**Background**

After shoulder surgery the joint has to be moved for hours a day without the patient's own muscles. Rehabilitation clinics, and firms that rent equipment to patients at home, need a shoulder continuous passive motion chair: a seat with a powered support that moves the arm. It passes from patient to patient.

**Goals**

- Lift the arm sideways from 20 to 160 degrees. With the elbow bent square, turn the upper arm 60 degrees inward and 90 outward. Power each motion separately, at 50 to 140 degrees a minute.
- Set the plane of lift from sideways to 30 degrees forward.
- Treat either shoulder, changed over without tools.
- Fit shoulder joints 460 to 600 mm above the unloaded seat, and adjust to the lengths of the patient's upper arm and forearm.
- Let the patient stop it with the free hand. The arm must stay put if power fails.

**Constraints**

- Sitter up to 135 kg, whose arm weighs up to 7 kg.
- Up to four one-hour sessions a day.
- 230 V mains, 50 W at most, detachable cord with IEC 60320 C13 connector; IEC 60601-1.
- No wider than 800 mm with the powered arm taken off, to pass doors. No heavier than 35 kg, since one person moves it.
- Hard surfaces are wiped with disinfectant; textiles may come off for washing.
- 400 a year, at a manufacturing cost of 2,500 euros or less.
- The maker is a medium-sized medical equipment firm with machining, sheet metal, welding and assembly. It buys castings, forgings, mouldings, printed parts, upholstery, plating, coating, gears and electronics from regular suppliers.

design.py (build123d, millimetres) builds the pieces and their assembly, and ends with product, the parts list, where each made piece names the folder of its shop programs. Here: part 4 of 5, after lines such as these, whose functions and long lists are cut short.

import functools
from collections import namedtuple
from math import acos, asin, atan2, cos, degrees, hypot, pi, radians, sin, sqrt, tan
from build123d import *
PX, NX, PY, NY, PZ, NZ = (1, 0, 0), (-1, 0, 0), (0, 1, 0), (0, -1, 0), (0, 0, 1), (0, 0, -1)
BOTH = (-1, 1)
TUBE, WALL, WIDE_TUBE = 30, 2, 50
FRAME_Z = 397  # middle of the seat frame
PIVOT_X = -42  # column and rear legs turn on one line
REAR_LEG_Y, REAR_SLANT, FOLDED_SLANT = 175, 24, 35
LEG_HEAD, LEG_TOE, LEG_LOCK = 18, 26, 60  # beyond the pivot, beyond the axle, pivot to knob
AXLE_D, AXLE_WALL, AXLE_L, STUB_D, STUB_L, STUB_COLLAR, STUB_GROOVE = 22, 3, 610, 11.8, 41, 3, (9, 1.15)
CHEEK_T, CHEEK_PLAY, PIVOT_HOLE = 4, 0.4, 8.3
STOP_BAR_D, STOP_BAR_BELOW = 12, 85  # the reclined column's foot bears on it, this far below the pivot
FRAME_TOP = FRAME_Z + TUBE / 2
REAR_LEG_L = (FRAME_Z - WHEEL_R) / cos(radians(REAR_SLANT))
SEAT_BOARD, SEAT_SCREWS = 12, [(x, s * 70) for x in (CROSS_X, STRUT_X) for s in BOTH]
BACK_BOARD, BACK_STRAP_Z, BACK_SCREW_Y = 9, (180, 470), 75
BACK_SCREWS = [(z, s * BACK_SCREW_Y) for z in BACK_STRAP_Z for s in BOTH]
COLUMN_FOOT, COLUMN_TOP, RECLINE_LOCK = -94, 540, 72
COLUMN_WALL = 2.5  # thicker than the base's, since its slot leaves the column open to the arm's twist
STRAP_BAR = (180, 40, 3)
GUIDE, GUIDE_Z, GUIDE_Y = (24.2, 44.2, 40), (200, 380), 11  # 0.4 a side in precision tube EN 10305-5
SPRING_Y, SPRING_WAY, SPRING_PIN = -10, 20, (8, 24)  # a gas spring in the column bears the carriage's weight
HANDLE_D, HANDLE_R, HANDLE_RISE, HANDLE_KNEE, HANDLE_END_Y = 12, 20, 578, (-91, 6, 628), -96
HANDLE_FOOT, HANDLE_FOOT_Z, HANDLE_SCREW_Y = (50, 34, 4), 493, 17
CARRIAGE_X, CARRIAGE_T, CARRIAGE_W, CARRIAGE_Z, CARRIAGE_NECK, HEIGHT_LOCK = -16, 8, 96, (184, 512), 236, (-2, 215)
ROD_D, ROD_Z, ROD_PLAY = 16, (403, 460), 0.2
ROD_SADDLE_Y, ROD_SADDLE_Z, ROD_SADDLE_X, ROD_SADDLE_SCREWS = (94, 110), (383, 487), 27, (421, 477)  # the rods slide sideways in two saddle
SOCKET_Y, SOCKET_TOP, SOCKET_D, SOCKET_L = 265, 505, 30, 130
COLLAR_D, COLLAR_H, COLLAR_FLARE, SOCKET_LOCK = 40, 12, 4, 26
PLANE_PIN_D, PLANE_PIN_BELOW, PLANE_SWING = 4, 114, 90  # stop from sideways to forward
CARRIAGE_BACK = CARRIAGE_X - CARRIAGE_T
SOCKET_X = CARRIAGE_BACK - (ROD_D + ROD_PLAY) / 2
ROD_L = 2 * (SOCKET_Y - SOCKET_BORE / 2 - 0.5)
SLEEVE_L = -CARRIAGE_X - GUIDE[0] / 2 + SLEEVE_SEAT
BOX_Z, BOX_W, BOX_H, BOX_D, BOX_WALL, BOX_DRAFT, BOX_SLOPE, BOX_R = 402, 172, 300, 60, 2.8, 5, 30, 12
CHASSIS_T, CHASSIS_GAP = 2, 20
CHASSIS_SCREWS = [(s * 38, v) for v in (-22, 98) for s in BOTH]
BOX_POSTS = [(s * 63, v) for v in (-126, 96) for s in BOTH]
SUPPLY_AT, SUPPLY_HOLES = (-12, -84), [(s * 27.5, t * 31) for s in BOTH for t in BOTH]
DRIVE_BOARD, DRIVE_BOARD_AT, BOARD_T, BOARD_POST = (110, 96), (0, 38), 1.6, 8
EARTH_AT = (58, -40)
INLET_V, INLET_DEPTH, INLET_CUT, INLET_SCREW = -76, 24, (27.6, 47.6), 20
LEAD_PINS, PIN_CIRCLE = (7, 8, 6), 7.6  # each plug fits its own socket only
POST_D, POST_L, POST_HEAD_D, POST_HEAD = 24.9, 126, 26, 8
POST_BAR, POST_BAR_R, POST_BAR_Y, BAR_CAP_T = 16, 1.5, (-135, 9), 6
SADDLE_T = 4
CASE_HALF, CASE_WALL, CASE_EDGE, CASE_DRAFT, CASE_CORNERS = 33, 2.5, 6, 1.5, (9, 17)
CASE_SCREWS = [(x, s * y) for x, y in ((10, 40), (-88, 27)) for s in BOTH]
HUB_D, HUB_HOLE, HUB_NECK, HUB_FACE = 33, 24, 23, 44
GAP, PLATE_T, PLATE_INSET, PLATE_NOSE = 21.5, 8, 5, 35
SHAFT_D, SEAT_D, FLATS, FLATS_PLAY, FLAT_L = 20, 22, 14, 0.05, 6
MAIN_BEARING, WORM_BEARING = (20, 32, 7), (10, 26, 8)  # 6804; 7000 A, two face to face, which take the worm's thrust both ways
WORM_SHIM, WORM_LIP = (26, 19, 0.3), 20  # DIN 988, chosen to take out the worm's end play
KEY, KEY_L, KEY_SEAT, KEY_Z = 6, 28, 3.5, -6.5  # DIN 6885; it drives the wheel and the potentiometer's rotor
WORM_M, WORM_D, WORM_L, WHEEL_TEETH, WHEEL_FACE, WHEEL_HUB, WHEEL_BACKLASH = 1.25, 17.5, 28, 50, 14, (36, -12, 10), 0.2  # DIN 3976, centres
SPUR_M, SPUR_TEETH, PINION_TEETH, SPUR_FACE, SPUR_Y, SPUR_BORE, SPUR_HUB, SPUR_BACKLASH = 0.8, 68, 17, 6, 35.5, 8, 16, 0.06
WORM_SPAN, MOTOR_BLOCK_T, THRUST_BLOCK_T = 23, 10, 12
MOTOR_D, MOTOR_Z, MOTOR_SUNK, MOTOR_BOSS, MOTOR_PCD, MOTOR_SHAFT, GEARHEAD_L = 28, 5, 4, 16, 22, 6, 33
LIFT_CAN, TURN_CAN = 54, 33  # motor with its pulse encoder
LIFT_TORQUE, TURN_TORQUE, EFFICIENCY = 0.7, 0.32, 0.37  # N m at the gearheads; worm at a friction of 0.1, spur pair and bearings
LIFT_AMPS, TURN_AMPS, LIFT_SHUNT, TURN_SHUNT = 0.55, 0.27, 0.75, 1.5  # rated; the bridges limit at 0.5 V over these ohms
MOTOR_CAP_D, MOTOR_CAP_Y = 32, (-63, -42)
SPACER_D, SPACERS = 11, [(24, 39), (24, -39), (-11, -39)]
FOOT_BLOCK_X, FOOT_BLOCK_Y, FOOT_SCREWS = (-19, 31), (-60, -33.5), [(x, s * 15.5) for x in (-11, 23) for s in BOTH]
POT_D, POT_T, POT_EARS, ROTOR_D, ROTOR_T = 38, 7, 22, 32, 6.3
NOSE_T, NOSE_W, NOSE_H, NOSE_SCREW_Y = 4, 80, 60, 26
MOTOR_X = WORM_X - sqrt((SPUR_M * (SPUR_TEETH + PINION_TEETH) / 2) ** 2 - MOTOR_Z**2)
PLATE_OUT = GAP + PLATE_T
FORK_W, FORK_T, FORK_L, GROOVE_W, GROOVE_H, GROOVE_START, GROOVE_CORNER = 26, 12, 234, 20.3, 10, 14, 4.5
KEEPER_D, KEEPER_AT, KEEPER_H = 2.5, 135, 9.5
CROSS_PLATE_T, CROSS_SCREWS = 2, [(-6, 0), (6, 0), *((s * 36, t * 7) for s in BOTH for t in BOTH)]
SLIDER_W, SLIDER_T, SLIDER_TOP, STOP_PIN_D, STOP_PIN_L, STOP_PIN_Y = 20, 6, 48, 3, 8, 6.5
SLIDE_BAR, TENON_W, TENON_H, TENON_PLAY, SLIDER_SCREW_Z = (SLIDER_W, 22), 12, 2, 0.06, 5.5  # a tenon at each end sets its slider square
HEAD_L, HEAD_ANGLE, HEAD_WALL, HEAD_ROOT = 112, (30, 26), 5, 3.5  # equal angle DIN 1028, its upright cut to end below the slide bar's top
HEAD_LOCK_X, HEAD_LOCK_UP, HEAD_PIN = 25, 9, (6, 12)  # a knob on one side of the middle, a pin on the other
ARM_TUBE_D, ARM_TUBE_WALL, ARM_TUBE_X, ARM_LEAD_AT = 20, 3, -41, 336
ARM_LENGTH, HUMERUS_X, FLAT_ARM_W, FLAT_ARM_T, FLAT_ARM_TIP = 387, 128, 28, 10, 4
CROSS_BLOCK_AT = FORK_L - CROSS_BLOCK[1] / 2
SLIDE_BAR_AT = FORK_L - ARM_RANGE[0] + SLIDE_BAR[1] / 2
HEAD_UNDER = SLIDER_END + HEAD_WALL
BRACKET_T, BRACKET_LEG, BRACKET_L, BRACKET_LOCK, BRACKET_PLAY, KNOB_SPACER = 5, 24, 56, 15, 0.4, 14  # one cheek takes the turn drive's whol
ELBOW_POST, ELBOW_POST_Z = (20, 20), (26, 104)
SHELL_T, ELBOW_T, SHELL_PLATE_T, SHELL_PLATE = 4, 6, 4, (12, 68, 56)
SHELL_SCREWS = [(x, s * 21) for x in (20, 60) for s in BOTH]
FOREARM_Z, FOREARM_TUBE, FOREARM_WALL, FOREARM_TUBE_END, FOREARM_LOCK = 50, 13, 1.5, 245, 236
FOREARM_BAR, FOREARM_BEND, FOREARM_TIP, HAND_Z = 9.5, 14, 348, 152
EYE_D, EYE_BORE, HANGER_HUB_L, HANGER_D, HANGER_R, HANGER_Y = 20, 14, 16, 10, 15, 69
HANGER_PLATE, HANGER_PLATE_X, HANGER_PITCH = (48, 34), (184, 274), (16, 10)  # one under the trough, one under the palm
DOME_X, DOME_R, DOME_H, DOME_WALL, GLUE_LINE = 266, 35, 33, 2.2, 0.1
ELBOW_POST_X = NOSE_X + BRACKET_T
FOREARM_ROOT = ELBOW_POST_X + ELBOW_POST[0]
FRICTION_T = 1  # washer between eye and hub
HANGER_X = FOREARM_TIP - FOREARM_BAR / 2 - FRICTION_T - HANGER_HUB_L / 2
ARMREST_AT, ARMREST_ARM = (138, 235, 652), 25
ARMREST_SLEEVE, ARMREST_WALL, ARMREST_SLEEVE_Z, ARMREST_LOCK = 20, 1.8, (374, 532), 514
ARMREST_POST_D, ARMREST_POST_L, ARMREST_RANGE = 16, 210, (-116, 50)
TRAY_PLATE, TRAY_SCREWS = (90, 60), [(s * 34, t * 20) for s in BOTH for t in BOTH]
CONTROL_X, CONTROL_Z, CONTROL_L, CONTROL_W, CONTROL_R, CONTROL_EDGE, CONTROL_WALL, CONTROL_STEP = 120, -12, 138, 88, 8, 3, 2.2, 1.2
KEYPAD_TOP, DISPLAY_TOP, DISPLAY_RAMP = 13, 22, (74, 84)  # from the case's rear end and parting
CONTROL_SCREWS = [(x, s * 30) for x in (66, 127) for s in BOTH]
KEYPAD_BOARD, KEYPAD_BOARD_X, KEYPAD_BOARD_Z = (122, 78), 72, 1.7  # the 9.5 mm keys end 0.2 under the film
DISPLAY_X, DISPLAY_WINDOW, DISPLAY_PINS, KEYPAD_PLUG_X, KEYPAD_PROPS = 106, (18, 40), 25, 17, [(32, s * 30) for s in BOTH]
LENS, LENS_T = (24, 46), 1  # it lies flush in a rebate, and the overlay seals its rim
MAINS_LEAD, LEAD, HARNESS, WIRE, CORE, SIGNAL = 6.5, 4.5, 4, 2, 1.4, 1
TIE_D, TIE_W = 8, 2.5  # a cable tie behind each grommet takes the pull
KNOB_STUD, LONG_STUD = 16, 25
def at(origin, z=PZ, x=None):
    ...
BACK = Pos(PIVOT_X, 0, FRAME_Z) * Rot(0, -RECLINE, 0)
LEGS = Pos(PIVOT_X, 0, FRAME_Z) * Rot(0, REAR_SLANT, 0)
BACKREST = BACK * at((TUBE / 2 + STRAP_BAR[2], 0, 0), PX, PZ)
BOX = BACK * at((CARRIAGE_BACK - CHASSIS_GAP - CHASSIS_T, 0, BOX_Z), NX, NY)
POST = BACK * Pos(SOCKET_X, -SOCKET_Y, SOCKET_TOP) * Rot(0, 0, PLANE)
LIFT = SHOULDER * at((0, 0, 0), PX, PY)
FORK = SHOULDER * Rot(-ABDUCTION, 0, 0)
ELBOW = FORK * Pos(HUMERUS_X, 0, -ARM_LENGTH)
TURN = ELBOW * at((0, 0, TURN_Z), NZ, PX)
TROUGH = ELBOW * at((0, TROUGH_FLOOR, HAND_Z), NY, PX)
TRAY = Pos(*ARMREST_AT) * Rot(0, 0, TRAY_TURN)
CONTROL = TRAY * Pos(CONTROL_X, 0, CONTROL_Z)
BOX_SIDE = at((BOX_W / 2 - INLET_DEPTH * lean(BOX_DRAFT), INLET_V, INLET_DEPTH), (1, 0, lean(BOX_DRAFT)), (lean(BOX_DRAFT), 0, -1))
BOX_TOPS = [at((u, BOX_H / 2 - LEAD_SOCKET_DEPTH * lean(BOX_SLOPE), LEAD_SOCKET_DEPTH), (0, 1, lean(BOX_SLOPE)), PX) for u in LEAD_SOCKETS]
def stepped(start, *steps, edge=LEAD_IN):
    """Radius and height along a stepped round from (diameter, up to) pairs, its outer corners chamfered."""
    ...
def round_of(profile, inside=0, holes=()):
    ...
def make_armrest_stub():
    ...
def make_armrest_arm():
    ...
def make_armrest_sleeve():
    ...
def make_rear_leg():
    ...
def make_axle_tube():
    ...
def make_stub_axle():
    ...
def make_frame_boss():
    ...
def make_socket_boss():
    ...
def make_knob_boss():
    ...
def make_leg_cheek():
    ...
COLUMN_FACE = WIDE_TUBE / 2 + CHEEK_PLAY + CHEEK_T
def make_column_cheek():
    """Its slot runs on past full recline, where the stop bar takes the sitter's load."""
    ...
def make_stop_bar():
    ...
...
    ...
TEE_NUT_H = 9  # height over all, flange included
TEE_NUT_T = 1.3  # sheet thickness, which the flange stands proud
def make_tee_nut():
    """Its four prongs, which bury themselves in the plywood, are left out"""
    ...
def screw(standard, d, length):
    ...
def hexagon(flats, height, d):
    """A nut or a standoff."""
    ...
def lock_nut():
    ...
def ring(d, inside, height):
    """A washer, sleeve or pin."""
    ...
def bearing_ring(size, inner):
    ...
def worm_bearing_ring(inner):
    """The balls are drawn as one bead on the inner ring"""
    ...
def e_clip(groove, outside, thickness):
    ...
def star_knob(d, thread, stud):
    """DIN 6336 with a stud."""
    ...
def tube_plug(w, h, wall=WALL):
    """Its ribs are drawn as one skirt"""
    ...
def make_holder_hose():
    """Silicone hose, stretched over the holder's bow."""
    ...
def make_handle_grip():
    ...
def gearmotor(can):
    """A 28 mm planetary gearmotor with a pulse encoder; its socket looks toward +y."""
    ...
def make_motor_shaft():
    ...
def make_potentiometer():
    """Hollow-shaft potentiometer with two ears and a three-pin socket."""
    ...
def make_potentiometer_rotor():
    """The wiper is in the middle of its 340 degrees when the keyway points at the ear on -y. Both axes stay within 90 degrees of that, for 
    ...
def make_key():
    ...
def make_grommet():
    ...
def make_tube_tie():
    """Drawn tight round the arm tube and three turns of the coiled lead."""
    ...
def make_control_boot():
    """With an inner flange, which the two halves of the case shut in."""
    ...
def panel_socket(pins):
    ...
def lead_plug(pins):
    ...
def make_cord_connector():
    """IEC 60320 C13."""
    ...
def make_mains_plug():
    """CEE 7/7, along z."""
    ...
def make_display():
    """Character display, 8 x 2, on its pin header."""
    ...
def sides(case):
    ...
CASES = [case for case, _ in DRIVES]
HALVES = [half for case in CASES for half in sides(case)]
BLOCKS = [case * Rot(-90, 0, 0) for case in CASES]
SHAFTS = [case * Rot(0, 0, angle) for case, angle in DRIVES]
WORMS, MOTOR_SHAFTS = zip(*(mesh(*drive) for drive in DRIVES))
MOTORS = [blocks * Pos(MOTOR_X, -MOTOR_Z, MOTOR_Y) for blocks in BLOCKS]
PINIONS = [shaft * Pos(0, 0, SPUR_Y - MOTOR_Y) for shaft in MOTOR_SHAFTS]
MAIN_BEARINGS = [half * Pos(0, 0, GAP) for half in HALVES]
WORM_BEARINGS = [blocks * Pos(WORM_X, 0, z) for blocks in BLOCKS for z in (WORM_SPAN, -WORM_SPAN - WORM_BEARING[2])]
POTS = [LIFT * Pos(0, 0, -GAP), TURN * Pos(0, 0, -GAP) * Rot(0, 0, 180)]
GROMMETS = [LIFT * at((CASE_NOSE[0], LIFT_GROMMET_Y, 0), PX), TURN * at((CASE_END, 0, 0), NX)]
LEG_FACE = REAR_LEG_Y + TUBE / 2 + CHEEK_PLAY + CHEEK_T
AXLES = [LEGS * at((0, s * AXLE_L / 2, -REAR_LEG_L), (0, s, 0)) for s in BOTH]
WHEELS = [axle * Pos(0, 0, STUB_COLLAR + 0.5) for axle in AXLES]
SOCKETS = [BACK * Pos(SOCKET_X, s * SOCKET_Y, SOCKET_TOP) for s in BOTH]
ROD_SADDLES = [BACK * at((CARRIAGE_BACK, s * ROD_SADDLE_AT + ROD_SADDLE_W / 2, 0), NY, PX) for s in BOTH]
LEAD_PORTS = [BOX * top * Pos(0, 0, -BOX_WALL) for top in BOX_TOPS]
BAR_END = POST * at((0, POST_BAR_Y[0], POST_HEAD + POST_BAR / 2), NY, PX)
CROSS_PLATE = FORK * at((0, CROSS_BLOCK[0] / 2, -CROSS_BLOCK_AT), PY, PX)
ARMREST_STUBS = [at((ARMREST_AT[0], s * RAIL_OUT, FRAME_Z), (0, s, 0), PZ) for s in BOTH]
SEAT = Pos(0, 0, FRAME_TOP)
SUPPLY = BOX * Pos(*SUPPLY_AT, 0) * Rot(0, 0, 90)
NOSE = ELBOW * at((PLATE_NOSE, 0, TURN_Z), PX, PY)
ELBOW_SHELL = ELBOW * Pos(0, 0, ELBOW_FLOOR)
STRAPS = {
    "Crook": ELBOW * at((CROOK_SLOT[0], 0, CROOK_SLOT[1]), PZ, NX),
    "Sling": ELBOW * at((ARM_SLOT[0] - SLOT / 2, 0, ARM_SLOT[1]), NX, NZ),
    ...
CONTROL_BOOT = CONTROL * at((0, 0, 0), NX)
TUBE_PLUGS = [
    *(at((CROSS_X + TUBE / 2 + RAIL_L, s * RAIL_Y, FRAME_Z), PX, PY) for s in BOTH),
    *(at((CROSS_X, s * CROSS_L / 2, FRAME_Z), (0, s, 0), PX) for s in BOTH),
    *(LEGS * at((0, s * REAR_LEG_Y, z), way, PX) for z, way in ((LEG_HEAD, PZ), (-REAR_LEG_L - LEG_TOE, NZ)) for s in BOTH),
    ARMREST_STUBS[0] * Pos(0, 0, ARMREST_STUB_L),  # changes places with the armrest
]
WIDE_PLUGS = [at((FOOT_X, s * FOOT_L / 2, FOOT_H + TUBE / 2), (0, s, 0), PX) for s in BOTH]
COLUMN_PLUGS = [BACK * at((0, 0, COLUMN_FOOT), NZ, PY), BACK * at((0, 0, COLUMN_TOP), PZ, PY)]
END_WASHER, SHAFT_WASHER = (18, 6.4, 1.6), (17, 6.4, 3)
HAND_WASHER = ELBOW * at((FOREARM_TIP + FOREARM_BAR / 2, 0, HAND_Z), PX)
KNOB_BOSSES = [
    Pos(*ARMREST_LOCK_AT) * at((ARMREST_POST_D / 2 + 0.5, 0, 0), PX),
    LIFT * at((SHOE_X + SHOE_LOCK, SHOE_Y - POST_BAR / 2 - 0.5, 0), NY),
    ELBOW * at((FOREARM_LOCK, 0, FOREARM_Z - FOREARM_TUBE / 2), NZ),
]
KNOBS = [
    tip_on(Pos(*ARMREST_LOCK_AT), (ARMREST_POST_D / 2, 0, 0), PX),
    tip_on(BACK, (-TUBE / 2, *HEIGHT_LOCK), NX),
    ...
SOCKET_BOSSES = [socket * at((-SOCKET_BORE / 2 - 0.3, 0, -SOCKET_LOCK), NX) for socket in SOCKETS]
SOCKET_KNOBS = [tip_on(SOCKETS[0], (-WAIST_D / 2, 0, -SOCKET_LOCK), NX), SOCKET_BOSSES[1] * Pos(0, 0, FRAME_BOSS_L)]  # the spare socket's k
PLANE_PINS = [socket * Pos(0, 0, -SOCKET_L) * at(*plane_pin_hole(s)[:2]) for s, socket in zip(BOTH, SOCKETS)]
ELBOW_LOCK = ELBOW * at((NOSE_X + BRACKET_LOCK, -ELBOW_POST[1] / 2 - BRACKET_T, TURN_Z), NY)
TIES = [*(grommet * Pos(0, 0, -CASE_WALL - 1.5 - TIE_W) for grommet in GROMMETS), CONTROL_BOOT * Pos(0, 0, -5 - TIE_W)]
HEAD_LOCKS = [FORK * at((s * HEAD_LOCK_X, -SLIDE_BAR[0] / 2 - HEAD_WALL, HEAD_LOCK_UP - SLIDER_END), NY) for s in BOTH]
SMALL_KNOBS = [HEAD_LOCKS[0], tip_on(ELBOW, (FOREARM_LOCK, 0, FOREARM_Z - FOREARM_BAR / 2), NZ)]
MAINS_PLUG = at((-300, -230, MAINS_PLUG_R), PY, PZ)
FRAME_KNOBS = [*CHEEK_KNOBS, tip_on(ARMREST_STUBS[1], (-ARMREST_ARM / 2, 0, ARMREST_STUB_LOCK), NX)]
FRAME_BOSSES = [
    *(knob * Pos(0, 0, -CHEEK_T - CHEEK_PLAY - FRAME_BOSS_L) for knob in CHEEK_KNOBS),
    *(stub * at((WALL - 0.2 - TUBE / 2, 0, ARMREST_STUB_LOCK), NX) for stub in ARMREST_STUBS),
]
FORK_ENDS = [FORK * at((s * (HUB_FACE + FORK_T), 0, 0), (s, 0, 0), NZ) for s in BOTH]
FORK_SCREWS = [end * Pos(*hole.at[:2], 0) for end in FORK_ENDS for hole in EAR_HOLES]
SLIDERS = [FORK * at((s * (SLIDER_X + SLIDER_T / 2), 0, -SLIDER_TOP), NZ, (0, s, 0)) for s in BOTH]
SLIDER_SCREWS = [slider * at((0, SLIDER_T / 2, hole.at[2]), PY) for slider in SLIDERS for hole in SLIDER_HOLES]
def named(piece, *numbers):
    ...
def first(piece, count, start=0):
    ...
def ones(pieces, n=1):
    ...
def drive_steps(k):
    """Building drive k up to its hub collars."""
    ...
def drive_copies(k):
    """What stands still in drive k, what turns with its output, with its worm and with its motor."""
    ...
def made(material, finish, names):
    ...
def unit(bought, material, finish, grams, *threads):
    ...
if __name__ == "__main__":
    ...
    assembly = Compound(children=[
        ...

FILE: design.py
        *[at((PIVOT_X, s * REAR_LEG_Y + t * (LEG_FACE - REAR_LEG_Y - CHEEK_T / 2) + CHEEK_T / 2, FRAME_Z), NY, PX) * make_leg_cheek() for s in BOTH for t in BOTH],  # Leg cheek
        *[at((PIVOT_X, s * (COLUMN_FACE - CHEEK_T / 2) + CHEEK_T / 2, FRAME_Z), NY, PX) * make_column_cheek() for s in BOTH],  # Column cheek
        BACK * at(((TUBE + STOP_BAR_D) / 2, -COLUMN_FACE, -STOP_BAR_BELOW), PY) * make_stop_bar(),  # Stop bar-1
        *[place * make_armrest_stub() for place in ARMREST_STUBS],  # Armrest stub
        ARMREST_STUBS[1] * make_armrest_arm(),  # Armrest arm-1
        Pos(*ARMREST_AT[:2], ARMREST_SLEEVE_Z[0]) * make_armrest_sleeve(),  # Armrest sleeve-1
        *[place * tube_plug(TUBE, TUBE) for place in TUBE_PLUGS],  # Tube plug
        *[place * tube_plug(WIDE_TUBE, TUBE) for place in WIDE_PLUGS],  # Wide tube plug
        *[LEGS * at((0, s * REAR_LEG_Y, LEG_HEAD), NZ, (-s, 0, 0)) * make_rear_leg() for s in BOTH],  # Rear leg
        *[place * make_frame_boss() for place in FRAME_BOSSES],  # Frame boss
        *[knob * star_knob(40, 8, KNOB_STUD) for knob in FRAME_KNOBS],  # Frame knob
        LEGS * at((0, -AXLE_L / 2, -REAR_LEG_L), PY, NZ) * make_axle_tube(),  # Axle tube-1
        *[axle * make_stub_axle() for axle in AXLES],  # Stub axle
        *[wheel * make_castor_centre() for wheel in WHEELS],  # Wheel centre
        *[wheel * make_castor_tread() for wheel in WHEELS],  # Wheel tread
        *[wheel * make_castor_bearing() for wheel in WHEELS],  # Wheel bush
        *[axle * Pos(0, 0, STUB_COLLAR + STUB_L) * e_clip(9, 18.5, 1.1) for axle in AXLES],  # Wheel clip
        *[LEGS * at((0, s * LEG_FACE, 0), (0, s, 0)) * screw("ISO4762", 8, 50) for s in BOTH],  # Leg bolt
        BACK * at((0, -COLUMN_FACE, 0), NY) * screw("ISO4762", 8, 70),  # Column bolt-1
        *[LEGS * at((0, y, 0), (0, s, 0)) * lock_nut() for y, s in ((LEG_FACE - 2 * REAR_LEG_Y, 1), (2 * REAR_LEG_Y - LEG_FACE, -1), (COLUMN_FACE, 1))],  # Pivot nut
        SEAT * make_seat_board(),  # Seat board-1
        SEAT * make_seat_cushion(),  # Seat cushion-1
        SEAT * make_seat_cover(),  # Seat cover-1
        *[at((x, y, FRAME_TOP - WALL), NZ) * screw("ISO7380", 6, 12) for x, y in SEAT_SCREWS],  # Seat screw
        BACKREST * make_back_board(),  # Back board-1
        BACKREST * make_back_cushion(),  # Back cushion-1
        BACKREST * make_back_cover(),  # Back cover-1
        *[frame * Pos(x, y, top) * make_tee_nut() for frame, places, top in ((SEAT, SEAT_SCREWS, SEAT_BOARD), (BACKREST, BACK_SCREWS, BACK_BOARD)) for x, y in places],  # Tee nut
        *[BACKREST * at((x, y, -STRAP_BAR[2]), NZ) * screw("ISO7380", 6, 12) for x, y in BACK_SCREWS],  # Back screw
        BACK * Pos(0, 0, COLUMN_FOOT) * make_column(),  # Column-1
        *[place * tube_plug(WIDE_TUBE, TUBE, COLUMN_WALL) for place in COLUMN_PLUGS],  # Column plug
        *[BACK * at((TUBE / 2, 0, z), PX, PY) * make_back_strap() for z in BACK_STRAP_Z],  # Back strap
        BACK * at((0, SPRING_Y, GUIDE_Z[1]), PX, NZ) * make_gas_spring_tube(),  # Gas spring tube-1
        BACK * at((0, SPRING_Y, GAS_L), PY, NZ) * make_gas_spring_rod(),  # Gas spring rod-1
        BACK * at((-SPRING_PIN[1] / 2, SPRING_Y, GUIDE_Z[1]), PX) * ring(SPRING_PIN[0], 0, SPRING_PIN[1]),  # Guide pin-1
        *[BACK * Pos(0, 0, z - GUIDE[2] / 2) * make_guide_block() for z in GUIDE_Z],  # Guide block
        *[BACK * at((CARRIAGE_X, GUIDE_Y, z), PX) * make_guide_sleeve() for z in GUIDE_Z],  # Guide sleeve
        *[BACK * at((CARRIAGE_X + SLEEVE_L, GUIDE_Y, z), PX) * make_guide_insert() for z in GUIDE_Z],  # Guide insert
        *[BACK * at((CARRIAGE_BACK, GUIDE_Y, z), NX) * screw("ISO7380", 8, 35) for z in GUIDE_Z],  # Carriage screw
        BACK * at((CARRIAGE_BACK, 0, 0), PX, PY) * make_carriage_plate(),  # Carriage plate-1
        BACK * at((CARRIAGE_BACK - HANDLE_FOOT[2], HANDLE_KNEE[1], HANDLE_FOOT_Z), PX, PY) * make_handle_foot(),  # Handle foot-1
        *[BACK * at((CARRIAGE_BACK - HANDLE_FOOT[2], y, z), NX) * screw("ISO7380", 6, 12) for y, z in HANDLE_SCREWS],  # Handle screw
        BACK * make_handle(),  # Handle-1
        BACK * at((HANDLE_KNEE[0], HANDLE_END_Y - 4, HANDLE_KNEE[2]), PY) * make_handle_grip(),  # Handle grip-1
        *[place * make_rod_saddle() for place in ROD_SADDLES],  # Rod saddle
        *[BACK * at((CARRIAGE_BACK - ROD_SADDLE_X, y, z), NX) * screw("ISO4762", 6, 35) for y, z in SADDLE_BOLTS],  # Saddle bolt
        *[BACK * at((SOCKET_X, -ROD_L / 2, z), PY) * make_cross_rod() for z in ROD_Z],  # Cross rod
        SOCKETS[0] * Pos(0, 0, -SOCKET_L) * make_right_socket(),  # Right socket-1
        SOCKETS[1] * Pos(0, 0, -SOCKET_L) * make_left_socket(),  # Left socket-1
        *[socket * Pos(0, 0, -COLLAR_H) * make_socket_collar() for socket in SOCKETS],  # Socket collar
        *[place * make_socket_boss() for place in SOCKET_BOSSES],  # Socket boss
        *[place * star_knob(40, 8, KNOB_STUD) for place in SOCKET_KNOBS],  # Socket knob
        *[place * make_knob_boss() for place in KNOB_BOSSES],  # Knob boss
        *[place * star_knob(32, 6, KNOB_STUD) for place in KNOBS],  # Knob
        *[place * star_knob(25, 6, KNOB_STUD) for place in SMALL_KNOBS],  # Small knob
        BOX * Pos(0, 0, -CHASSIS_T) * make_chassis_plate(),  # Chassis plate-1
        *[BOX * at((u, v, -CHASSIS_T), NZ) * ring(10, 5.3, CHASSIS_GAP) for u, v in CHASSIS_SCREWS],  # Chassis spacer
        *[BOX * Pos(u, v, 0) * screw("ISO4762", 5, 30) for u, v in CHASSIS_SCREWS],  # Chassis screw
        SUPPLY * make_supply_supply(),  # Power supply-1
        SUPPLY * make_supply_terminal_cover(),  # Terminal cover-1
        *[BOX * at((u, v, -CHASSIS_T), NZ) * ring(7, 3.2, 0.5) for u, v in SUPPLY_SCREWS],  # Supply washer
        *[BOX * at((u, v, -CHASSIS_T - 0.5), NZ) * screw("ISO7380", 3, 5) for u, v in SUPPLY_SCREWS],  # Supply screw
        BOX * Pos(*DRIVE_BOARD_AT, BOARD_POST) * make_drive_board(),  # Drive board-1
        *[BOX * Pos(u, v, 0) * hexagon(5.5, BOARD_POST, 3) for u, v in BOARD_POSTS],  # Board post
        *[BOX * at((u, v, z), s) * screw("ISO7380", 3, 5) for z, s in ((-CHASSIS_T, NZ), (BOARD_POST + BOARD_T, PZ)) for u, v in BOARD_POSTS],  # Board screw
        *[BOX * Pos(u, v, 0) * hexagon(7, BOX_D, 4) for u, v in BOX_POSTS],  # Cover post
        *[BOX * at((u, v, z), s) * screw("ISO7380", 4, 10) for z, s in ((-CHASSIS_T, NZ), (BOX_D + BOX_WALL, PZ)) for u, v in BOX_POSTS],  # Housing screw
        BOX * at((*EARTH_AT, -CHASSIS_T), NZ) * screw("ISO7380", 4, 10),  # Earth screw-1
        BOX * Pos(*EARTH_AT, 0) * ring(8, 4.3, 0.5),  # Earth washer-1
        BOX * Pos(*EARTH_AT, 0.5) * hexagon(7, 3.2, 4),  # Earth nut-1
        BOX * make_rear_cover(),  # Rear cover-1
        BOX * BOX_SIDE * make_mains_inlet(),  # Mains inlet-1
        BOX * BOX_SIDE * make_mains_rocker(),  # Mains rocker-1
        *[BOX * BOX_SIDE * Pos(s * INLET_SCREW, 0, MAINS_T + 0.15) * screw("ISO10642", 3, 10) for s in BOTH],  # Inlet screw
        *[BOX * BOX_SIDE * at((s * INLET_SCREW, 0, -BOX_WALL), NZ, PY) * hexagon(5.5, 2.4, 3) for s in BOTH],  # Inlet nut
        BOX * BOX_SIDE * Pos(0, MAINS_INLET_Y, MAINS_T) * make_cord_connector(),  # Mains cord-1
        MAINS_PLUG * make_mains_plug(),  # Mains plug-1
        LEAD_PORTS[0] * panel_socket(LEAD_PINS[0]),  # Lift lead socket-1
        LEAD_PORTS[1] * panel_socket(LEAD_PINS[1]),  # Turn lead socket-1
        LEAD_PORTS[2] * panel_socket(LEAD_PINS[2]),  # Control lead socket-1
        *[BOX * top * hexagon(18, 2, 16) for top in BOX_TOPS],  # Socket nut
        LEAD_PORTS[0] * lead_plug(LEAD_PINS[0]),  # Lift lead plug-1
        LEAD_PORTS[1] * lead_plug(LEAD_PINS[1]),  # Turn lead plug-1
        LEAD_PORTS[2] * lead_plug(LEAD_PINS[2]),  # Control lead plug-1
        POST * make_post(),  # Post-1
        *[place * ring(PLANE_PIN_D, 2.4, SOCKET_D) for place in PLANE_PINS],  # Plane pin
        POST * at((0, POST_BAR_Y[0], POST_HEAD + POST_BAR / 2), PY, PX) * make_post_bar(),  # Post bar-1
        BAR_END * make_bar_cap(),  # Bar cap-1
        BAR_END * Pos(0, 0, BAR_CAP_T) * screw("ISO10642", 5, 16),  # Cap screw-1
        LIFT * at((SHOE_X, SHOE_Y, 0), PX, NZ) * make_shoulder_shoe(),  # Shoulder shoe-1
        BLOCKS[0] * Pos(0, 0, FOOT_BLOCK_Y[0] - SADDLE_T) * make_saddle_plate(),  # Saddle plate-1
        *[BLOCKS[0] * at((x, z, FOOT_BLOCK_Y[0] - SADDLE_T), NZ) * screw("ISO4762", 5, 12) for x, z in FOOT_SCREWS],  # Saddle screw
        BLOCKS[0] * make_foot_block(),  # Foot block-1
        *[case * Pos(0, 0, GAP) * make_front_side_plate() for case in CASES],  # Front side plate
        *[sides(case)[1] * Pos(0, 0, GAP) * make_rear_side_plate() for case in CASES],  # Rear side plate
        *[case * Pos(x, y, 0) * make_plate_spacer() for case, places in ((LIFT, SPACERS[:1]), (TURN, SPACERS)) for x, y in places],  # Plate spacer
        *[case * at((x, y, s * PLATE_OUT), (0, 0, s)) * screw("ISO10642", 5, 16) for case in CASES for s in (1, -1) for x, y in SPACERS],  # Plate screw
        *[case * at((x, y, s * PLATE_OUT), (0, 0, s)) * screw("ISO10642", 4, 16) for case in CASES for s in (1, -1) for x, y in BLOCK_SCREWS],  # Block screw
        *[case * at((x, y, s * (GAP - 6)), (0, 0, s)) * ring(3, 0, 12) for case in CASES for s in (1, -1) for x, y in BLOCK_DOWELS],  # Dowel
        *[blocks * Pos(0, 0, WORM_SPAN) * make_motor_block() for blocks in BLOCKS],  # Motor block
        *[blocks * Pos(0, 0, -WORM_SPAN) * make_thrust_block() for blocks in BLOCKS],  # Thrust block
        MOTORS[0] * gearmotor(LIFT_CAN),  # Lift motor-1
        MOTORS[1] * gearmotor(TURN_CAN),  # Turn motor-1
        MOTOR_SHAFTS[0] * make_motor_shaft(),  # Lift motor shaft-1
        MOTOR_SHAFTS[1] * make_motor_shaft(),  # Turn motor shaft-1
        *[blocks * Pos(x, y, WORM_SPAN + MOTOR_BLOCK_T) * screw("ISO7380", 3, 10) for blocks in BLOCKS for x, y in MOTOR_SCREWS],  # Motor screw
        BLOCKS[0] * Pos(MOTOR_X, -MOTOR_Z, MOTOR_CAP_Y[0]) * make_motor_cap(),  # Motor cap-1
        *[place * make_pinion() for place in PINIONS],  # Pinion
        *[place * at((MOTOR_SHAFT / 2 + 2.5, 0, -SPUR_FACE / 2), PX) * screw("ISO4026", 3, 3) for place in PINIONS],  # Set screw
        *[worm * make_worm() for worm in WORMS],  # Worm
        *[worm * Pos(0, 0, SPUR_Y) * make_spur_gear() for worm in WORMS],  # Spur gear
        *[worm * at((-SPUR_HUB / 2, 0, WORM_END - SPUR_FACE / 2), PX) * ring(3, 1.8, SPUR_HUB) for worm in WORMS],  # Spring pin
        *[place * worm_bearing_ring(False) for place in WORM_BEARINGS],  # Worm bearing outer ring
        *[place * worm_bearing_ring(True) for place in WORM_BEARINGS],  # Worm bearing inner ring
        *[place * Pos(0, 0, -WORM_SHIM[2]) * ring(*WORM_SHIM) for place in WORM_BEARINGS[1::2]],  # Worm shim
        *[place * bearing_ring(MAIN_BEARING, False) for place in MAIN_BEARINGS],  # Main bearing outer ring
        *[place * bearing_ring(MAIN_BEARING, True) for place in MAIN_BEARINGS],  # Main bearing inner ring
        SHAFTS[0] * make_lift_shaft(),  # Lift shaft-1
        SHAFTS[1] * make_turn_shaft(),  # Turn shaft-1
        *[shaft * make_worm_wheel() for shaft in SHAFTS],  # Worm wheel
        *[shaft * Pos(SEAT_D / 2 - KEY_SEAT, 0, KEY_Z) * make_key() for shaft in SHAFTS],  # Key
        *[place * make_potentiometer() for place in POTS],  # Potentiometer
        *[shaft * Pos(0, 0, POT_T - ROTOR_T - GAP) * make_potentiometer_rotor() for shaft in SHAFTS],  # Potentiometer rotor
        *[case * Pos(0, s * POT_EARS, 2.5 - GAP) * screw("ISO7380", 3, 8) for case in CASES for s in BOTH],  # Potentiometer screw
        HALVES[0] * make_lift_front_cover(),  # Lift front cover-1
        HALVES[1] * make_lift_rear_cover(),  # Lift rear cover-1
        HALVES[2] * make_turn_front_cover(),  # Turn front cover-1
        HALVES[3] * make_turn_rear_cover(),  # Turn rear cover-1
        *[half * Pos(0, 0, CASE_HALF) * make_face_overlay() for half in HALVES],  # Face overlay
        *[half * Pos(x, y, CASE_HALF) * screw("ISO7380", 3, 10) for half in HALVES for x, y in CASE_SCREWS],  # Cover screw
        *[half * make_hub_collar() for half in HALVES[:3]],  # Hub collar
        *[place * make_grommet() for place in GROMMETS],  # Grommet
        *[FORK * at((s * (HUB_FACE + FORK_T), 0, 0), (-s, 0, 0), NZ) * make_fork_bar() for s in BOTH],  # Fork bar
        FORK * at((0, 0, -CROSS_BLOCK_AT), PX, PY) * make_cross_block(),  # Cross block-1
        *[place * screw("ISO7380", 4, 20) for place in FORK_SCREWS],  # Fork screw
        CROSS_PLATE * make_cross_plate(),  # Cross plate-1
        *[CROSS_PLATE * Pos(x, y, CROSS_PLATE_T) * screw("ISO10642", 3, 6) for x, y in CROSS_SCREWS],  # Cross screw
        *[FORK * at((0, 0, -CROSS_BLOCK_AT), (s, 0, 0)) * make_lock_pin() for s in BOTH],  # Lock pin
        *[FORK * at((s * (HUB_FACE + FORK_T - KEEPER_H), -FORK_W / 2, -KEEPER_AT), PY) * ring(KEEPER_D, 1.5, FORK_W) for s in BOTH],  # Keeper pin
        *[end * ring(*SHAFT_WASHER) for end in FORK_ENDS],  # Shaft washer
        *[end * Pos(0, 0, SHAFT_WASHER[2]) * screw("ISO7380", 6, 16) for end in FORK_ENDS],  # End screw
        *[place * make_slider() for place in SLIDERS],  # Slider
        *[place * at(*STOP_PIN_HOLE[:2]) * Pos(0, 0, -3) * ring(STOP_PIN_D, 0, STOP_PIN_L) for place in SLIDERS],  # Stop pin
        FORK * at((0, 0, -SLIDE_BAR_AT), PX, PY) * make_slide_bar(),  # Slide bar-1
        *[place * screw("ISO7380", 5, 16) for place in SLIDER_SCREWS],  # Slider screw
        FORK * at((-HEAD_L / 2, -SLIDE_BAR[0] / 2 - HEAD_WALL, -HEAD_UNDER), PX, PY) * make_arm_head(),  # Arm head-1
        HEAD_LOCKS[1] * Pos(0, 0, -HEAD_PIN[1]) * round_of(stepped(0, HEAD_PIN)),  # Head pin-1
        FORK * Pos(ARM_TUBE_X, 0, FLAT_ARM_T - ARM_LENGTH) * make_arm_tube(),  # Arm tube-1
        FORK * Pos(ARM_TUBE_X, 0, -ARM_LEAD_AT) * make_tube_tie(),  # Tube tie-1
        CONTROL_BOOT * make_control_boot(),  # Control boot-1
        ELBOW * make_flat_arm(),  # Flat arm-1
        ELBOW * at((0, 0, 0), NZ) * screw("ISO7380", 8, 16),  # Arm screw-1
        HAND_WASHER * ring(*END_WASHER),  # End washer-1
        NOSE * make_nose_plate(),  # Nose plate-1
        *[NOSE * Pos(u, v, NOSE_T) * screw("ISO7380", 4, 12) for u, v in NOSE_SCREWS],  # Nose screw
        NOSE * Pos(BRACKET_PLAY / 2, 0, NOSE_T) * Rot(0, 0, 90) * make_elbow_bracket(),  # Elbow bracket-1
        ELBOW_LOCK * ring(10, 6.3, KNOB_SPACER),  # Knob spacer-1
        ELBOW_LOCK * Pos(0, 0, KNOB_SPACER) * star_knob(25, 6, LONG_STUD),  # Elbow knob-1
        ELBOW * Pos(ELBOW_POST_X + ELBOW_POST[0] / 2, 0, ELBOW_POST_Z[0]) * make_elbow_post(),  # Elbow post-1
        ELBOW * Pos(0, 0, ELBOW_POST_Z[1]) * make_shell_plate(),  # Shell plate-1
        ELBOW_SHELL * make_elbow_shell(),  # Elbow shell-1
        *[ELBOW_SHELL * Pos(x, y, ELBOW_T) * screw("ISO10642", 4, 10) for x, y in SHELL_SCREWS],  # Elbow screw

        *[frame * Pos(x, y, SHELL_T) * screw("ISO10642", 4, 8) for frame, places in ((TROUGH, HANGER_SCREWS), (TRAY, TRAY_SCREWS)) for x, y in places],  # Shell screw
        ELBOW * at((FOREARM_ROOT, 0, FOREARM_Z), PX, NZ) * make_forearm_tube(),  # Forearm tube-1
        ELBOW * Pos(0, 0, FOREARM_Z) * make_forearm_bar(),  # Forearm bar-1
        ELBOW * at((FOREARM_TIP - FOREARM_BAR / 2, 0, HAND_Z), PX) * make_hanger_eye(),  # Hanger eye-1
        ELBOW * at((HANGER_X - HANGER_HUB_L / 2, 0, HAND_Z), PX, PY) * make_hanger_hub(),  # Hanger hub-1
        ELBOW * at((HANGER_X + HANGER_HUB_L / 2, 0, HAND_Z), PX) * ring(EYE_D, EYE_BORE + 0.2, FRICTION_T),  # Friction washer-1
        ELBOW * Pos(0, 0, HAND_Z) * make_hanger_rod(),  # Hanger rod-1
        *[TROUGH * Pos(x, 0, -SHELL_PLATE_T) * make_hanger_plate() for x in HANGER_PLATE_X],  # Hanger plate
        TROUGH * make_forearm_shell(),  # Forearm shell-1
        TROUGH * Pos(DOME_X, 0, SHELL_T + GLUE_LINE) * make_palm_dome(),  # Palm dome-1
        STRAPS["Arm"] * make_arm_strap(),  # Arm strap-1
        STRAPS["Arm"] * make_arm_pad(),  # Arm pad-1
        STRAPS["Sling"] * make_sling_strap(),  # Sling strap-1
        STRAPS["Sling"] * make_sling_pad(),  # Sling pad-1
        STRAPS["Crook"] * make_crook_strap(),  # Crook strap-1
        STRAPS["Crook"] * make_crook_pad(),  # Crook pad-1
        STRAPS["Forearm"] * make_forearm_strap(),  # Forearm strap-1
        STRAPS["Forearm"] * make_forearm_pad(),  # Forearm pad-1
        STRAPS["Hand"] * make_hand_strap(),  # Hand strap-1
        STRAPS["Hand"] * make_hand_pad(),  # Hand pad-1
        TRAY * Pos(0, 0, -SHELL_PLATE_T - ARMREST_POST_L) * make_armrest_post(),  # Armrest post-1
        TRAY * Pos(0, 0, -SHELL_PLATE_T) * make_tray_plate(),  # Tray plate-1
        TRAY * make_tray(),  # Tray-1
        TRAY * make_control_holder(),  # Control holder-1
        TRAY * make_control_rest(),  # Control rest-1
        TRAY * make_holder_hose(),  # Holder hose-1
        *[place * ring(TIE_D, LEAD, TIE_W) for place in TIES],  # Cable tie
        CONTROL * make_control_top(),  # Control top-1
        CONTROL * make_control_bottom(),  # Control bottom-1
        CONTROL * Pos(KEYPAD_BOARD_X, 0, KEYPAD_BOARD_Z) * make_keypad_board(),  # Keypad board-1
        CONTROL * Pos(DISPLAY_X, 0, KEYPAD_BOARD_Z + BOARD_T) * make_display(),  # Display-1
        *[CONTROL * at((x, y, KEYPAD_BOARD_Z - CONTROL_WALL), NZ) * screw("TAPPING", 2.9, 9.5) for x, y in CONTROL_SCREWS],  # Control screw
        CONTROL * Pos(0, 0, KEYPAD_TOP) * make_keypad_overlay(),  # Keypad overlay-1
        CONTROL * Pos(DISPLAY_X, 0, DISPLAY_TOP - LENS_T) * make_display_lens(),  # Display lens-1
        CONTROL * Pos(0, 0, DISPLAY_TOP) * make_display_overlay(),  # Display overlay-1
    ])

    W, WHITE, BRIGHT, BLACK = Pos(), "#f2f0ea plastic", "polished stainless steel", "black plastic"
    (lift_still, lift_output, lift_worm, lift_motor), (turn_still, turn_output, turn_worm, turn_motor) = drive_copies(0), drive_copies(1)
    (lift_groups, lift_steps), (turn_groups, turn_steps) = drive_steps(0), drive_steps(1)
    MOTOR_THREADS = [(False, 3, 0.5, [x - MOTOR_X, y + MOTOR_Z, 0], [x - MOTOR_X, y + MOTOR_Z, -5]) for x, y in MOTOR_SCREWS]
    LIFT_UNIT, TURN_UNIT = (f"planetary gear motor 28 mm, 24 V, 80 rpm, {torque} N m, {amps} A, encoder" for torque, amps in ((LIFT_TORQUE, LIFT_AMPS), (TURN_TORQUE, TURN_AMPS)))
    WHEEL, SUPPLY_UNIT = "solid wheel 100 x 32, bore 12, plain bearing, rubber, 70 kg", "enclosed medical power supply 24 V 50 W, 2.2 A, IEC 60601-1, 2 x MOPP, 99 x 82 x 30"
    INLET, RACE = "IEC appliance inlet with two-pole switch and two fuses T 1 A, C14, 10 A, screwed", "angular contact ball bearing 7000 A, 10 x 26 x 8"
    GAS_SPRING, POT = "gas spring with eyes 8/18, stroke 200, length 485, 150 N", "hollow-shaft potentiometer 10k, bore 22 with keyway 6, 340 deg"
    LEADS = dict(zip(("Lift lead", "Turn lead", "Control lead"), LEAD_PINS))
    RATIO = WHEEL_TEETH * SPUR_TEETH / PINION_TEETH
    weld = lambda a, *others: [[a, b, "weld"] for b in others]  # TIG, wherever the torch reaches; the frame bosses' seams are dressed flush
    product = {
        "name": "Shoulder passive motion chair",
        "yearly": 400,
        "pieces": {
            **made("mild steel S235", "#eeeeea paint", "Rear cross tube, Front cross tube, Seat rail, Front leg, Strut, Foot tube, Leg cheek, Column cheek, Stop bar, Armrest stub, Rear leg, Frame boss, Axle tube, Stub axle, Back strap"),
            **made("structural steel S355", "#eeeeea paint", "Column"),
            **made("stainless steel 304", BRIGHT, "Armrest arm, Armrest sleeve, Handle, Handle foot, Guide sleeve, Guide insert, Cross rod, Right socket, Left socket, Socket collar, Socket boss, Knob boss, Post, Post bar, Shoulder shoe, Saddle plate"),
            **made("stainless steel 304", BRIGHT, "Cross plate, Slider, Slide bar, Arm head, Arm tube, Flat arm, Nose plate, Elbow bracket, Elbow post, Shell plate, Forearm tube"),
            **made("stainless steel 304", BRIGHT, "Armrest post, Tray plate"),
            **made("structural steel S355", "chrome", "Fork bar, Forearm bar, Hanger eye, Hanger hub, Hanger rod, Hanger plate"),
            **made("stainless steel 304", "#f2f0ea paint", "Control holder, Control rest"),
            **made("plywood", "birch", "Seat board, Back board"),
            **made("foam", "#e8dfb8 plastic", "Seat cushion, Back cushion"),
            **made("fabric", "#5f9079 plastic", "Seat cover, Back cover"),  # vinyl-coated cloth
            **made("acetal (POM)", WHITE, "Guide block, Hub collar"),
            **made("acetal (POM)", BLACK, "Bar cap"),
            **made("aluminium 5052-H32", "#eeeeea paint", "Chassis plate"),
            **made("aluminium 6061-T6", "aluminium", "Carriage plate, Rod saddle, Cross block, Front side plate, Rear side plate, Motor block, Thrust block, Foot block, Plate spacer"),
            **made("case-hardening steel 16MnCr5", "ground steel", "Worm"),
            **made("alloy steel 42CrMo4", "steel", "Lift shaft, Turn shaft, Pinion"),
            **made("brass C360", "brass", "Spur gear, Lock pin"),
            **made("ABS", WHITE, "Lift front cover, Lift rear cover, Turn front cover, Turn rear cover, Elbow shell, Forearm shell, Palm dome, Tray, Motor cap"),
            **made("ABS V0", WHITE, "Rear cover"),
            **made("ABS", "#3a3634 plastic", "Control top, Control bottom"),
            **made("PET", "#6fbfa2 plastic", "Face overlay"),
            **made("PET", "#ccd4c4 plastic", "Keypad overlay, Display overlay"),
            **made("PC", "clear", "Display lens"),
            **made("fabric", "#e2d8c6 fabric", "Arm strap, Sling strap, Crook strap, Forearm strap, Hand strap"),
            **made("foam", "#62bca2 fabric", "Arm pad, Sling pad, Crook pad, Forearm pad, Hand pad"),
            **made("FR4", "green", "Drive board, Keypad board"),
            **{name: {"bought": size} for size, names in {
                "ISO4762 M8x50": "Leg bolt", "ISO4762 M8x70": "Column bolt", "ISO7040 M8": "Pivot nut", "ISO7380 M6x12": "Seat screw, Back screw, Handle screw",
                "ISO7380 M8x35": "Carriage screw", "ISO4762 M6x35": "Saddle bolt", "ISO4762 M5x30": "Chassis screw", "ISO7089 M3": "Supply washer", "ISO7380 M3x5": "Supply screw, Board screw",
                "ISO7380 M4x10": "Housing screw, Earth screw", "ISO4032 M4": "Earth nut", "ISO10642 M3x10": "Inlet screw", "ISO4032 M3": "Inlet nut", "ISO4762 M5x12": "Saddle screw",
                "ISO10642 M5x16": "Plate screw, Cap screw", "ISO10642 M4x16": "Block screw", "ISO2338 3x12": "Dowel", "ISO2338 3x8": "Stop pin", "ISO2338 8x24": "Guide pin", "ISO4026 M3x3": "Set screw",
                "ISO7380 M3x8": "Potentiometer screw", "ISO7380 M3x10": "Cover screw, Motor screw", "TAPPING 2.9x9.5": "Control screw",
                "DIN6799 9": "Wheel clip", "FOOT 25x8": "Rubber foot", "BEARING 6804": "Main bearing outer ring, Main bearing inner ring",
            }.items() for name in names.split(", ")},
            **{name: {"bought": size, "finish": BRIGHT} for name, size in {
                "End screw": "ISO7380 M6x16", "Fork screw": "ISO7380 M4x20", "Cross screw": "ISO10642 M3x6", "Slider screw": "ISO7380 M5x16", "Head pin": "ISO2338 6x12",
                "Arm screw": "ISO7380 M8x16", "Nose screw": "ISO7380 M4x12", "Elbow screw": "ISO10642 M4x10", "Shell screw": "ISO10642 M4x8",
            }.items()},
            "Tube plug": unit("ribbed plug for tube 30 x 30", "polyethylene", BLACK, 5),
            "Wide tube plug": unit("ribbed plug for tube 50 x 30", "polyethylene", BLACK, 8),
            "Column plug": unit(f"ribbed plug for tube 50 x 30, wall {COLUMN_WALL}", "polyethylene", BLACK, 8),
            "Holder hose": unit("silicone hose 5.5 x 8, 165 long", "silicone", WHITE, 6),
            "Cable tie": unit("cable tie 2.5 x 100, cut short", "pa6", "white nylon", 0.1),
            "Tube tie": unit("cable tie 4.8 x 200, cut short", "pa6", BLACK, 0.8),
            "Earth washer": unit("serrated lock washer DIN 6798 A 4.3", "spring steel", "zinc steel", 0.14),
            "Knob spacer": unit("spacer sleeve for M6, 14 long", "stainless steel", BRIGHT, 5.2),
            "Socket knob": unit("star knob 40, M8x16 stud, DIN 6336", "pa6, steel stud", BLACK, 30, (True, 8, 1.25, [0, 0, 0], [0, 0, -KNOB_STUD])),
            "Friction washer": unit("friction washer 20 x 14.2 x 1, rubber-bonded cork", "rubber", "black rubber", 0.2),
            "Knob": unit("star knob 32, M6x16 stud, DIN 6336", "pa6, steel stud", BLACK, 16, (True, 6, 1, [0, 0, 0], [0, 0, -KNOB_STUD])),
            "Small knob": unit("star knob 25, M6x16 stud, DIN 6336", "pa6, steel stud", BLACK, 11, (True, 6, 1, [0, 0, 0], [0, 0, -KNOB_STUD])),
            "Elbow knob": unit("star knob 25, M6x25 stud, DIN 6336", "pa6, steel stud", BLACK, 13, (True, 6, 1, [0, 0, 0], [0, 0, -LONG_STUD])),
            "Frame knob": unit("star knob 40, M8x16 stud, DIN 6336", "pa6, steel stud", BLACK, 30, (True, 8, 1.25, [0, 0, 0], [0, 0, -KNOB_STUD])),
            "Wheel centre": unit(WHEEL, "pa6", "white nylon", 78),
            "Wheel tread": unit(WHEEL, "rubber", "grey rubber", 115),
            "Wheel bush": unit(WHEEL, "pa6", "grey plastic", 9),
            "Tee nut": unit("tee nut M6 x 9, four prongs, steel", "mild steel", "zinc steel", 3.8, (False, 6, 1, [0, 0, TEE_NUT_T - TEE_NUT_H], [0, 0, TEE_NUT_T])),
            "Gas spring tube": unit(GAS_SPRING, "mild steel", "black paint", 158),
            "Gas spring rod": unit(GAS_SPRING, "steel C45", "chrome", 115),
            "Spring pin": unit("spring pin ISO 8752 3 x 16", "spring steel", "blackened steel", 0.6),
            "Keeper pin": unit("spring pin ISO 8752 2.5 x 26", "stainless steel", BRIGHT, 0.7),
            "Plane pin": unit("spring pin ISO 8752 4 x 30", "stainless steel", BRIGHT, 1.9),
            "Shaft washer": unit("heavy washer DIN 7349 6.4 x 17 x 3", "stainless steel", BRIGHT, 4.6),
            "Handle grip": unit("handle grip 17 x 84, bore 12", "rubber", "black rubber", 12),
            "Chassis spacer": unit("spacer sleeve for M5, 20 long", "aluminium", "aluminium", 3),
            "Board post": unit("hexagon standoff M3 x 8", "brass", "nickel", 1.3, (False, 3, 0.5, [0, 0, 0], [0, 0, BOARD_POST])),
            "Cover post": unit("hexagon standoff M4 x 60", "brass", "nickel", 16, (False, 4, 0.7, [0, 0, 0], [0, 0, BOX_D])),
            "Power supply": unit(SUPPLY_UNIT, "aluminium", "aluminium", 230, *[(False, 3, 0.5, [x, y, 0], [x, y, SUPPLY_SCREW_IN]) for x, y in SUPPLY_HOLES]),
            "Terminal cover": unit(SUPPLY_UNIT, "pc", "clear", 1.5),
            "Mains inlet": unit(INLET, "pa6", BLACK, 28),
            "Mains rocker": unit(INLET, "pc", BLACK, 1.5),
            "Mains cord": unit("mains cord with C13 connector, 250 V 10 A", "pvc", BLACK, 120),
            "Mains plug": unit("mains plug CEE 7/7, moulded on, 250 V 16 A", "pvc", BLACK, 40),
            **{f"{lead} socket": unit(f"circular panel socket M16, {pins} pins, 5 A", "zinc alloy", "nickel", 12, (True, 16, 1, [0, 0, 0], [0, 0, 11.5])) for lead, pins in LEADS.items()},
            **{f"{lead} plug": unit(f"circular cable plug M16, {pins} contacts, keyed, 5 A", "pa6", BLACK, 20, (False, 16, 1, [0, 0, 5], [0, 0, 11.8])) for lead, pins in LEADS.items()},
            "Socket nut": unit("panel nut M16 x 1", "brass", "nickel", 1.4, (False, 16, 1, [0, 0, 0], [0, 0, 2])),
            "Lift motor": unit(LIFT_UNIT, "steel", "zinc steel", 200, *MOTOR_THREADS),
            "Turn motor": unit(TURN_UNIT, "steel", "zinc steel", 145, *MOTOR_THREADS),
            "Lift motor shaft": unit(LIFT_UNIT, "steel C45", "steel", 5),
            "Turn motor shaft": unit(TURN_UNIT, "steel C45", "steel", 5),
            "Worm wheel": unit("throated worm wheel, CuSn12, module 1.25, 50 teeth, for a 17.5 worm, right hand, bore 22 H7 with keyway", "bronze", "bronze", 385),
            "Worm bearing outer ring": unit(RACE, "bearing steel 100Cr6", "ground steel", 13),
            "Worm bearing inner ring": unit(RACE, "bearing steel 100Cr6", "ground steel", 6),
            "Worm shim": unit("shim ring DIN 988, 19 x 26 x 0.3", "spring steel", "steel", 0.6),
            "Key": unit("parallel key DIN 6885 A 6 x 6 x 28", "steel C45", "steel", 7.5),
            "Potentiometer": unit(POT, "pa6", BLACK, 8),
            "Potentiometer rotor": unit(POT, "pa6", "grey plastic", 3),
            "Grommet": unit("rubber grommet, hole 10, bore 6, wall 2.5", "rubber", "black rubber", 1),
            "Control boot": unit("cable bend protector with flange, hole 9.5, bore 5", "rubber", "black rubber", 2),
            "End washer": unit("large washer ISO 7093 M6", "stainless steel", BRIGHT, 2.8),
            "Display": unit("character LCD 8 x 2, 5 V, on pin headers", "glass and FR4", "#8f9c86 plastic", 20),
        },
        "bodies": {
            "frame": ones("Rear cross tube"),
            "rear legs": first("Rear leg", 2) + first("Frame boss", 2) + first("Frame knob", 2) + ones("Axle tube") + first("Stub axle", 2) + first("Wheel clip", 2) + first("Tube plug", 4, 4),
            "right wheel": ones("Wheel centre, Wheel tread, Wheel bush", 1),
            "left wheel": ones("Wheel centre, Wheel tread, Wheel bush", 2),
            "back": ones("Column, Gas spring rod, Back board, Back cushion, Back cover") + ones("Frame boss, Frame knob", 3) + first("Column plug", 2) + first("Back strap", 2) + first("Back screw", 4) + first("Tee nut", 4, 4),
            "carriage": [
                *ones("Carriage plate, Gas spring tube, Guide pin, Handle, Handle foot, Handle grip, Chassis plate, Power supply, Terminal cover, Drive board, Earth screw, Earth washer, Earth nut"),
                *ones("Rear cover, Mains inlet, Mains rocker, Mains cord"), *named("Knob", 2, 6, 7), *(f"{lead} {part}-1" for lead in LEADS for part in ("socket", "plug")),
                *(name for count, pieces in (
                    (2, "Guide block, Guide sleeve, Guide insert, Carriage screw, Handle screw, Rod saddle, Inlet screw, Inlet nut"), (3, "Socket nut"),
                    (4, "Saddle bolt, Chassis spacer, Chassis screw, Supply screw, Supply washer, Board post, Cover post"), (8, "Board screw, Housing screw")) for piece in pieces.split(", ") for name in first(piece, count)),
            ],
            "sockets": ones("Right socket, Left socket") + [name for n in (1, 2) for name in ones("Cross rod, Socket collar, Socket boss, Plane pin", n)] + ["Socket knob-2"],
            "plane knob": ["Socket knob-1"],
            "post": ones("Post, Post bar, Bar cap, Cap screw"),
            "lift drive": ones("Shoulder shoe, Saddle plate, Foot block, Plate spacer, Lift motor, Motor cap, Lift front cover, Lift rear cover") + first("Saddle screw", 4) + ["Knob boss-2", "Knob-3"] + lift_still,
            "lift worm": lift_worm,
            "lift motor": lift_motor,
            "fork": ones("Lift shaft, Cross block, Cross plate") + first("Cross screw", 6) + first("Fork screw", 4) + [name for n in (1, 2) for name in ones("Fork bar, Lock pin, Keeper pin, Shaft washer, End screw, Hub collar", n)] + ["Knob-4"] + lift_output,
            "upper arm": ones("Slide bar, Arm head, Head pin, Arm tube, Tube tie, Flat arm, Arm screw, Turn shaft") + first("Slider", 2) + first("Stop pin", 2) + first("Slider screw", 4) + ["Small knob-1", "Hub collar-3"] + turn_output,
            "elbow": [
                *ones("Turn motor, Turn front cover, Turn rear cover, Nose plate, Elbow bracket, Elbow knob, Knob spacer, Elbow post, Shell plate, Elbow shell, Forearm tube, Arm strap, Arm pad, Sling strap, Sling pad, Crook strap, Crook pad"),
                *first("Plate spacer", 3, 1), *first("Nose screw", 4), *first("Elbow screw", 4), "Knob boss-3", "Small knob-2", *turn_still,
            ],
            "turn worm": turn_worm,
            "turn motor": turn_motor,
            "forearm": ones("Forearm bar, Hanger eye"),
            "hand": ones("Hanger hub, Friction washer, Hanger rod, Forearm shell, Palm dome, Forearm strap, Forearm pad, Hand strap, Hand pad") + first("Hanger plate", 2) + first("Shell screw", 8) + ["Knob-5", "End washer-1"],
            "armrest arm": ones("Armrest arm, Armrest sleeve, Knob boss, Knob"),
            "armrest": ones("Armrest post, Tray plate, Tray, Control holder, Control rest, Holder hose, Control top, Control bottom, Keypad board, Display, Display lens, Keypad overlay, Display overlay") + first("Control screw", 4) + first("Shell screw", 4, 8) + ["Control boot-1", "Cable tie-3"],
        },
        "joins": [
            *weld("Rear cross tube-1", *first("Seat rail", 2), *first("Leg cheek", 4), *first("Column cheek", 2)),
            *(join for n in (1, 2) for join in (
                *weld(f"Seat rail-{n}", "Front cross tube-1", f"Front leg-{n}", f"Strut-{n}"), *weld(f"Front leg-{n}", f"Strut-{n}", "Foot tube-1"),
                *weld(f"Rear leg-{n}", f"Frame boss-{n}", "Axle tube-1"), *weld("Axle tube-1", f"Stub axle-{n}"), *weld("Column-1", f"Back strap-{n}"),
                *weld(f"Cross rod-{n}", "Right socket-1", "Left socket-1"), *weld(("Right socket-1", "Left socket-1")[n - 1], f"Socket collar-{n}", f"Socket boss-{n}"),
                [f"Plane pin-{n}", ("Right socket-1", "Left socket-1")[n - 1], "press"], *weld(f"Armrest stub-{n}", f"Seat rail-{n}", f"Frame boss-{n + 3}"), *weld("Stop bar-1", f"Column cheek-{n}"),
                [f"Rubber foot-{n}", "Foot tube-1", "glue"], [f"Wide tube plug-{n}", "Foot tube-1", "press"], [f"Tube plug-{n}", f"Seat rail-{n}", "press"], [f"Tube plug-{n + 2}", "Rear cross tube-1", "press"],
                [f"Tube plug-{n + 4}", f"Rear leg-{n}", "press"], [f"Tube plug-{n + 6}", f"Rear leg-{n}", "press"], [f"Wheel clip-{n}", f"Stub axle-{n}", "snap"],
                [f"Keeper pin-{n}", f"Fork bar-{n}", "press"], [f"Stop pin-{n}", f"Slider-{n}", "press"], [f"Column plug-{n}", "Column-1", "press"], [f"Guide insert-{n}", f"Guide block-{n}", "press"],
                [f"Spring pin-{n}", f"Spur gear-{n}", "press"], [f"Spring pin-{n}", f"Worm-{n}", "press"],
                *([name, f"Worm-{n}", "press"] for name in first("Worm bearing inner ring", 2, 2 * n - 2)),
                *([name, ("Lift shaft-1", "Turn shaft-1")[n - 1], "press"] for name in (f"Worm wheel-{n}", *first("Main bearing inner ring", 2, 2 * n - 2))),
                *([f"Dowel-{4 * n - 3 + m}", f"{('Motor', 'Thrust')[m % 2]} block-{n}", "press"] for m in range(4)),
            )),
            *weld("Armrest sleeve-1", "Armrest arm-1", "Knob boss-1"), *weld("Column-1", "Frame boss-3"), *weld("Handle-1", "Handle foot-1"), *weld("Control holder-1", "Control rest-1"),
            *weld("Post-1", "Post bar-1"), *weld("Shoulder shoe-1", "Saddle plate-1", "Knob boss-2"), *weld("Arm tube-1", "Arm head-1", "Flat arm-1"),
            *weld("Elbow bracket-1", "Nose plate-1"), *weld("Elbow post-1", "Shell plate-1", "Forearm tube-1"), *weld("Forearm tube-1", "Knob boss-3"),
            *weld("Forearm bar-1", "Hanger eye-1"), *weld("Hanger rod-1", "Hanger hub-1", *first("Hanger plate", 2)), *weld("Tray plate-1", "Armrest post-1", "Control holder-1"),
            ["Holder hose-1", "Control holder-1", "press"], ["Tube plug-9", "Armrest stub-1", "press"], ["Guide pin-1", "Guide block-2", "press"], ["Tube tie-1", "Arm tube-1", "tie"],
            ["Handle grip-1", "Handle-1", "press"], ["Motor cap-1", "Lift motor-1", "glue"], ["Mains cord-1", "Mains inlet-1", "press"],
            ["Seat cushion-1", "Seat board-1", "glue"], ["Back cushion-1", "Back board-1", "glue"], ["Seat cover-1", "Seat cushion-1", "glue"], ["Back cover-1", "Back cushion-1", "glue"], ["Palm dome-1", "Forearm shell-1", "glue"], ["Friction washer-1", "Hanger hub-1", "glue"],
            *([f"Face overlay-{n + 1}", f"{cover} cover-1", "glue"] for n, cover in enumerate(("Lift front", "Lift rear", "Turn front", "Turn rear"))),
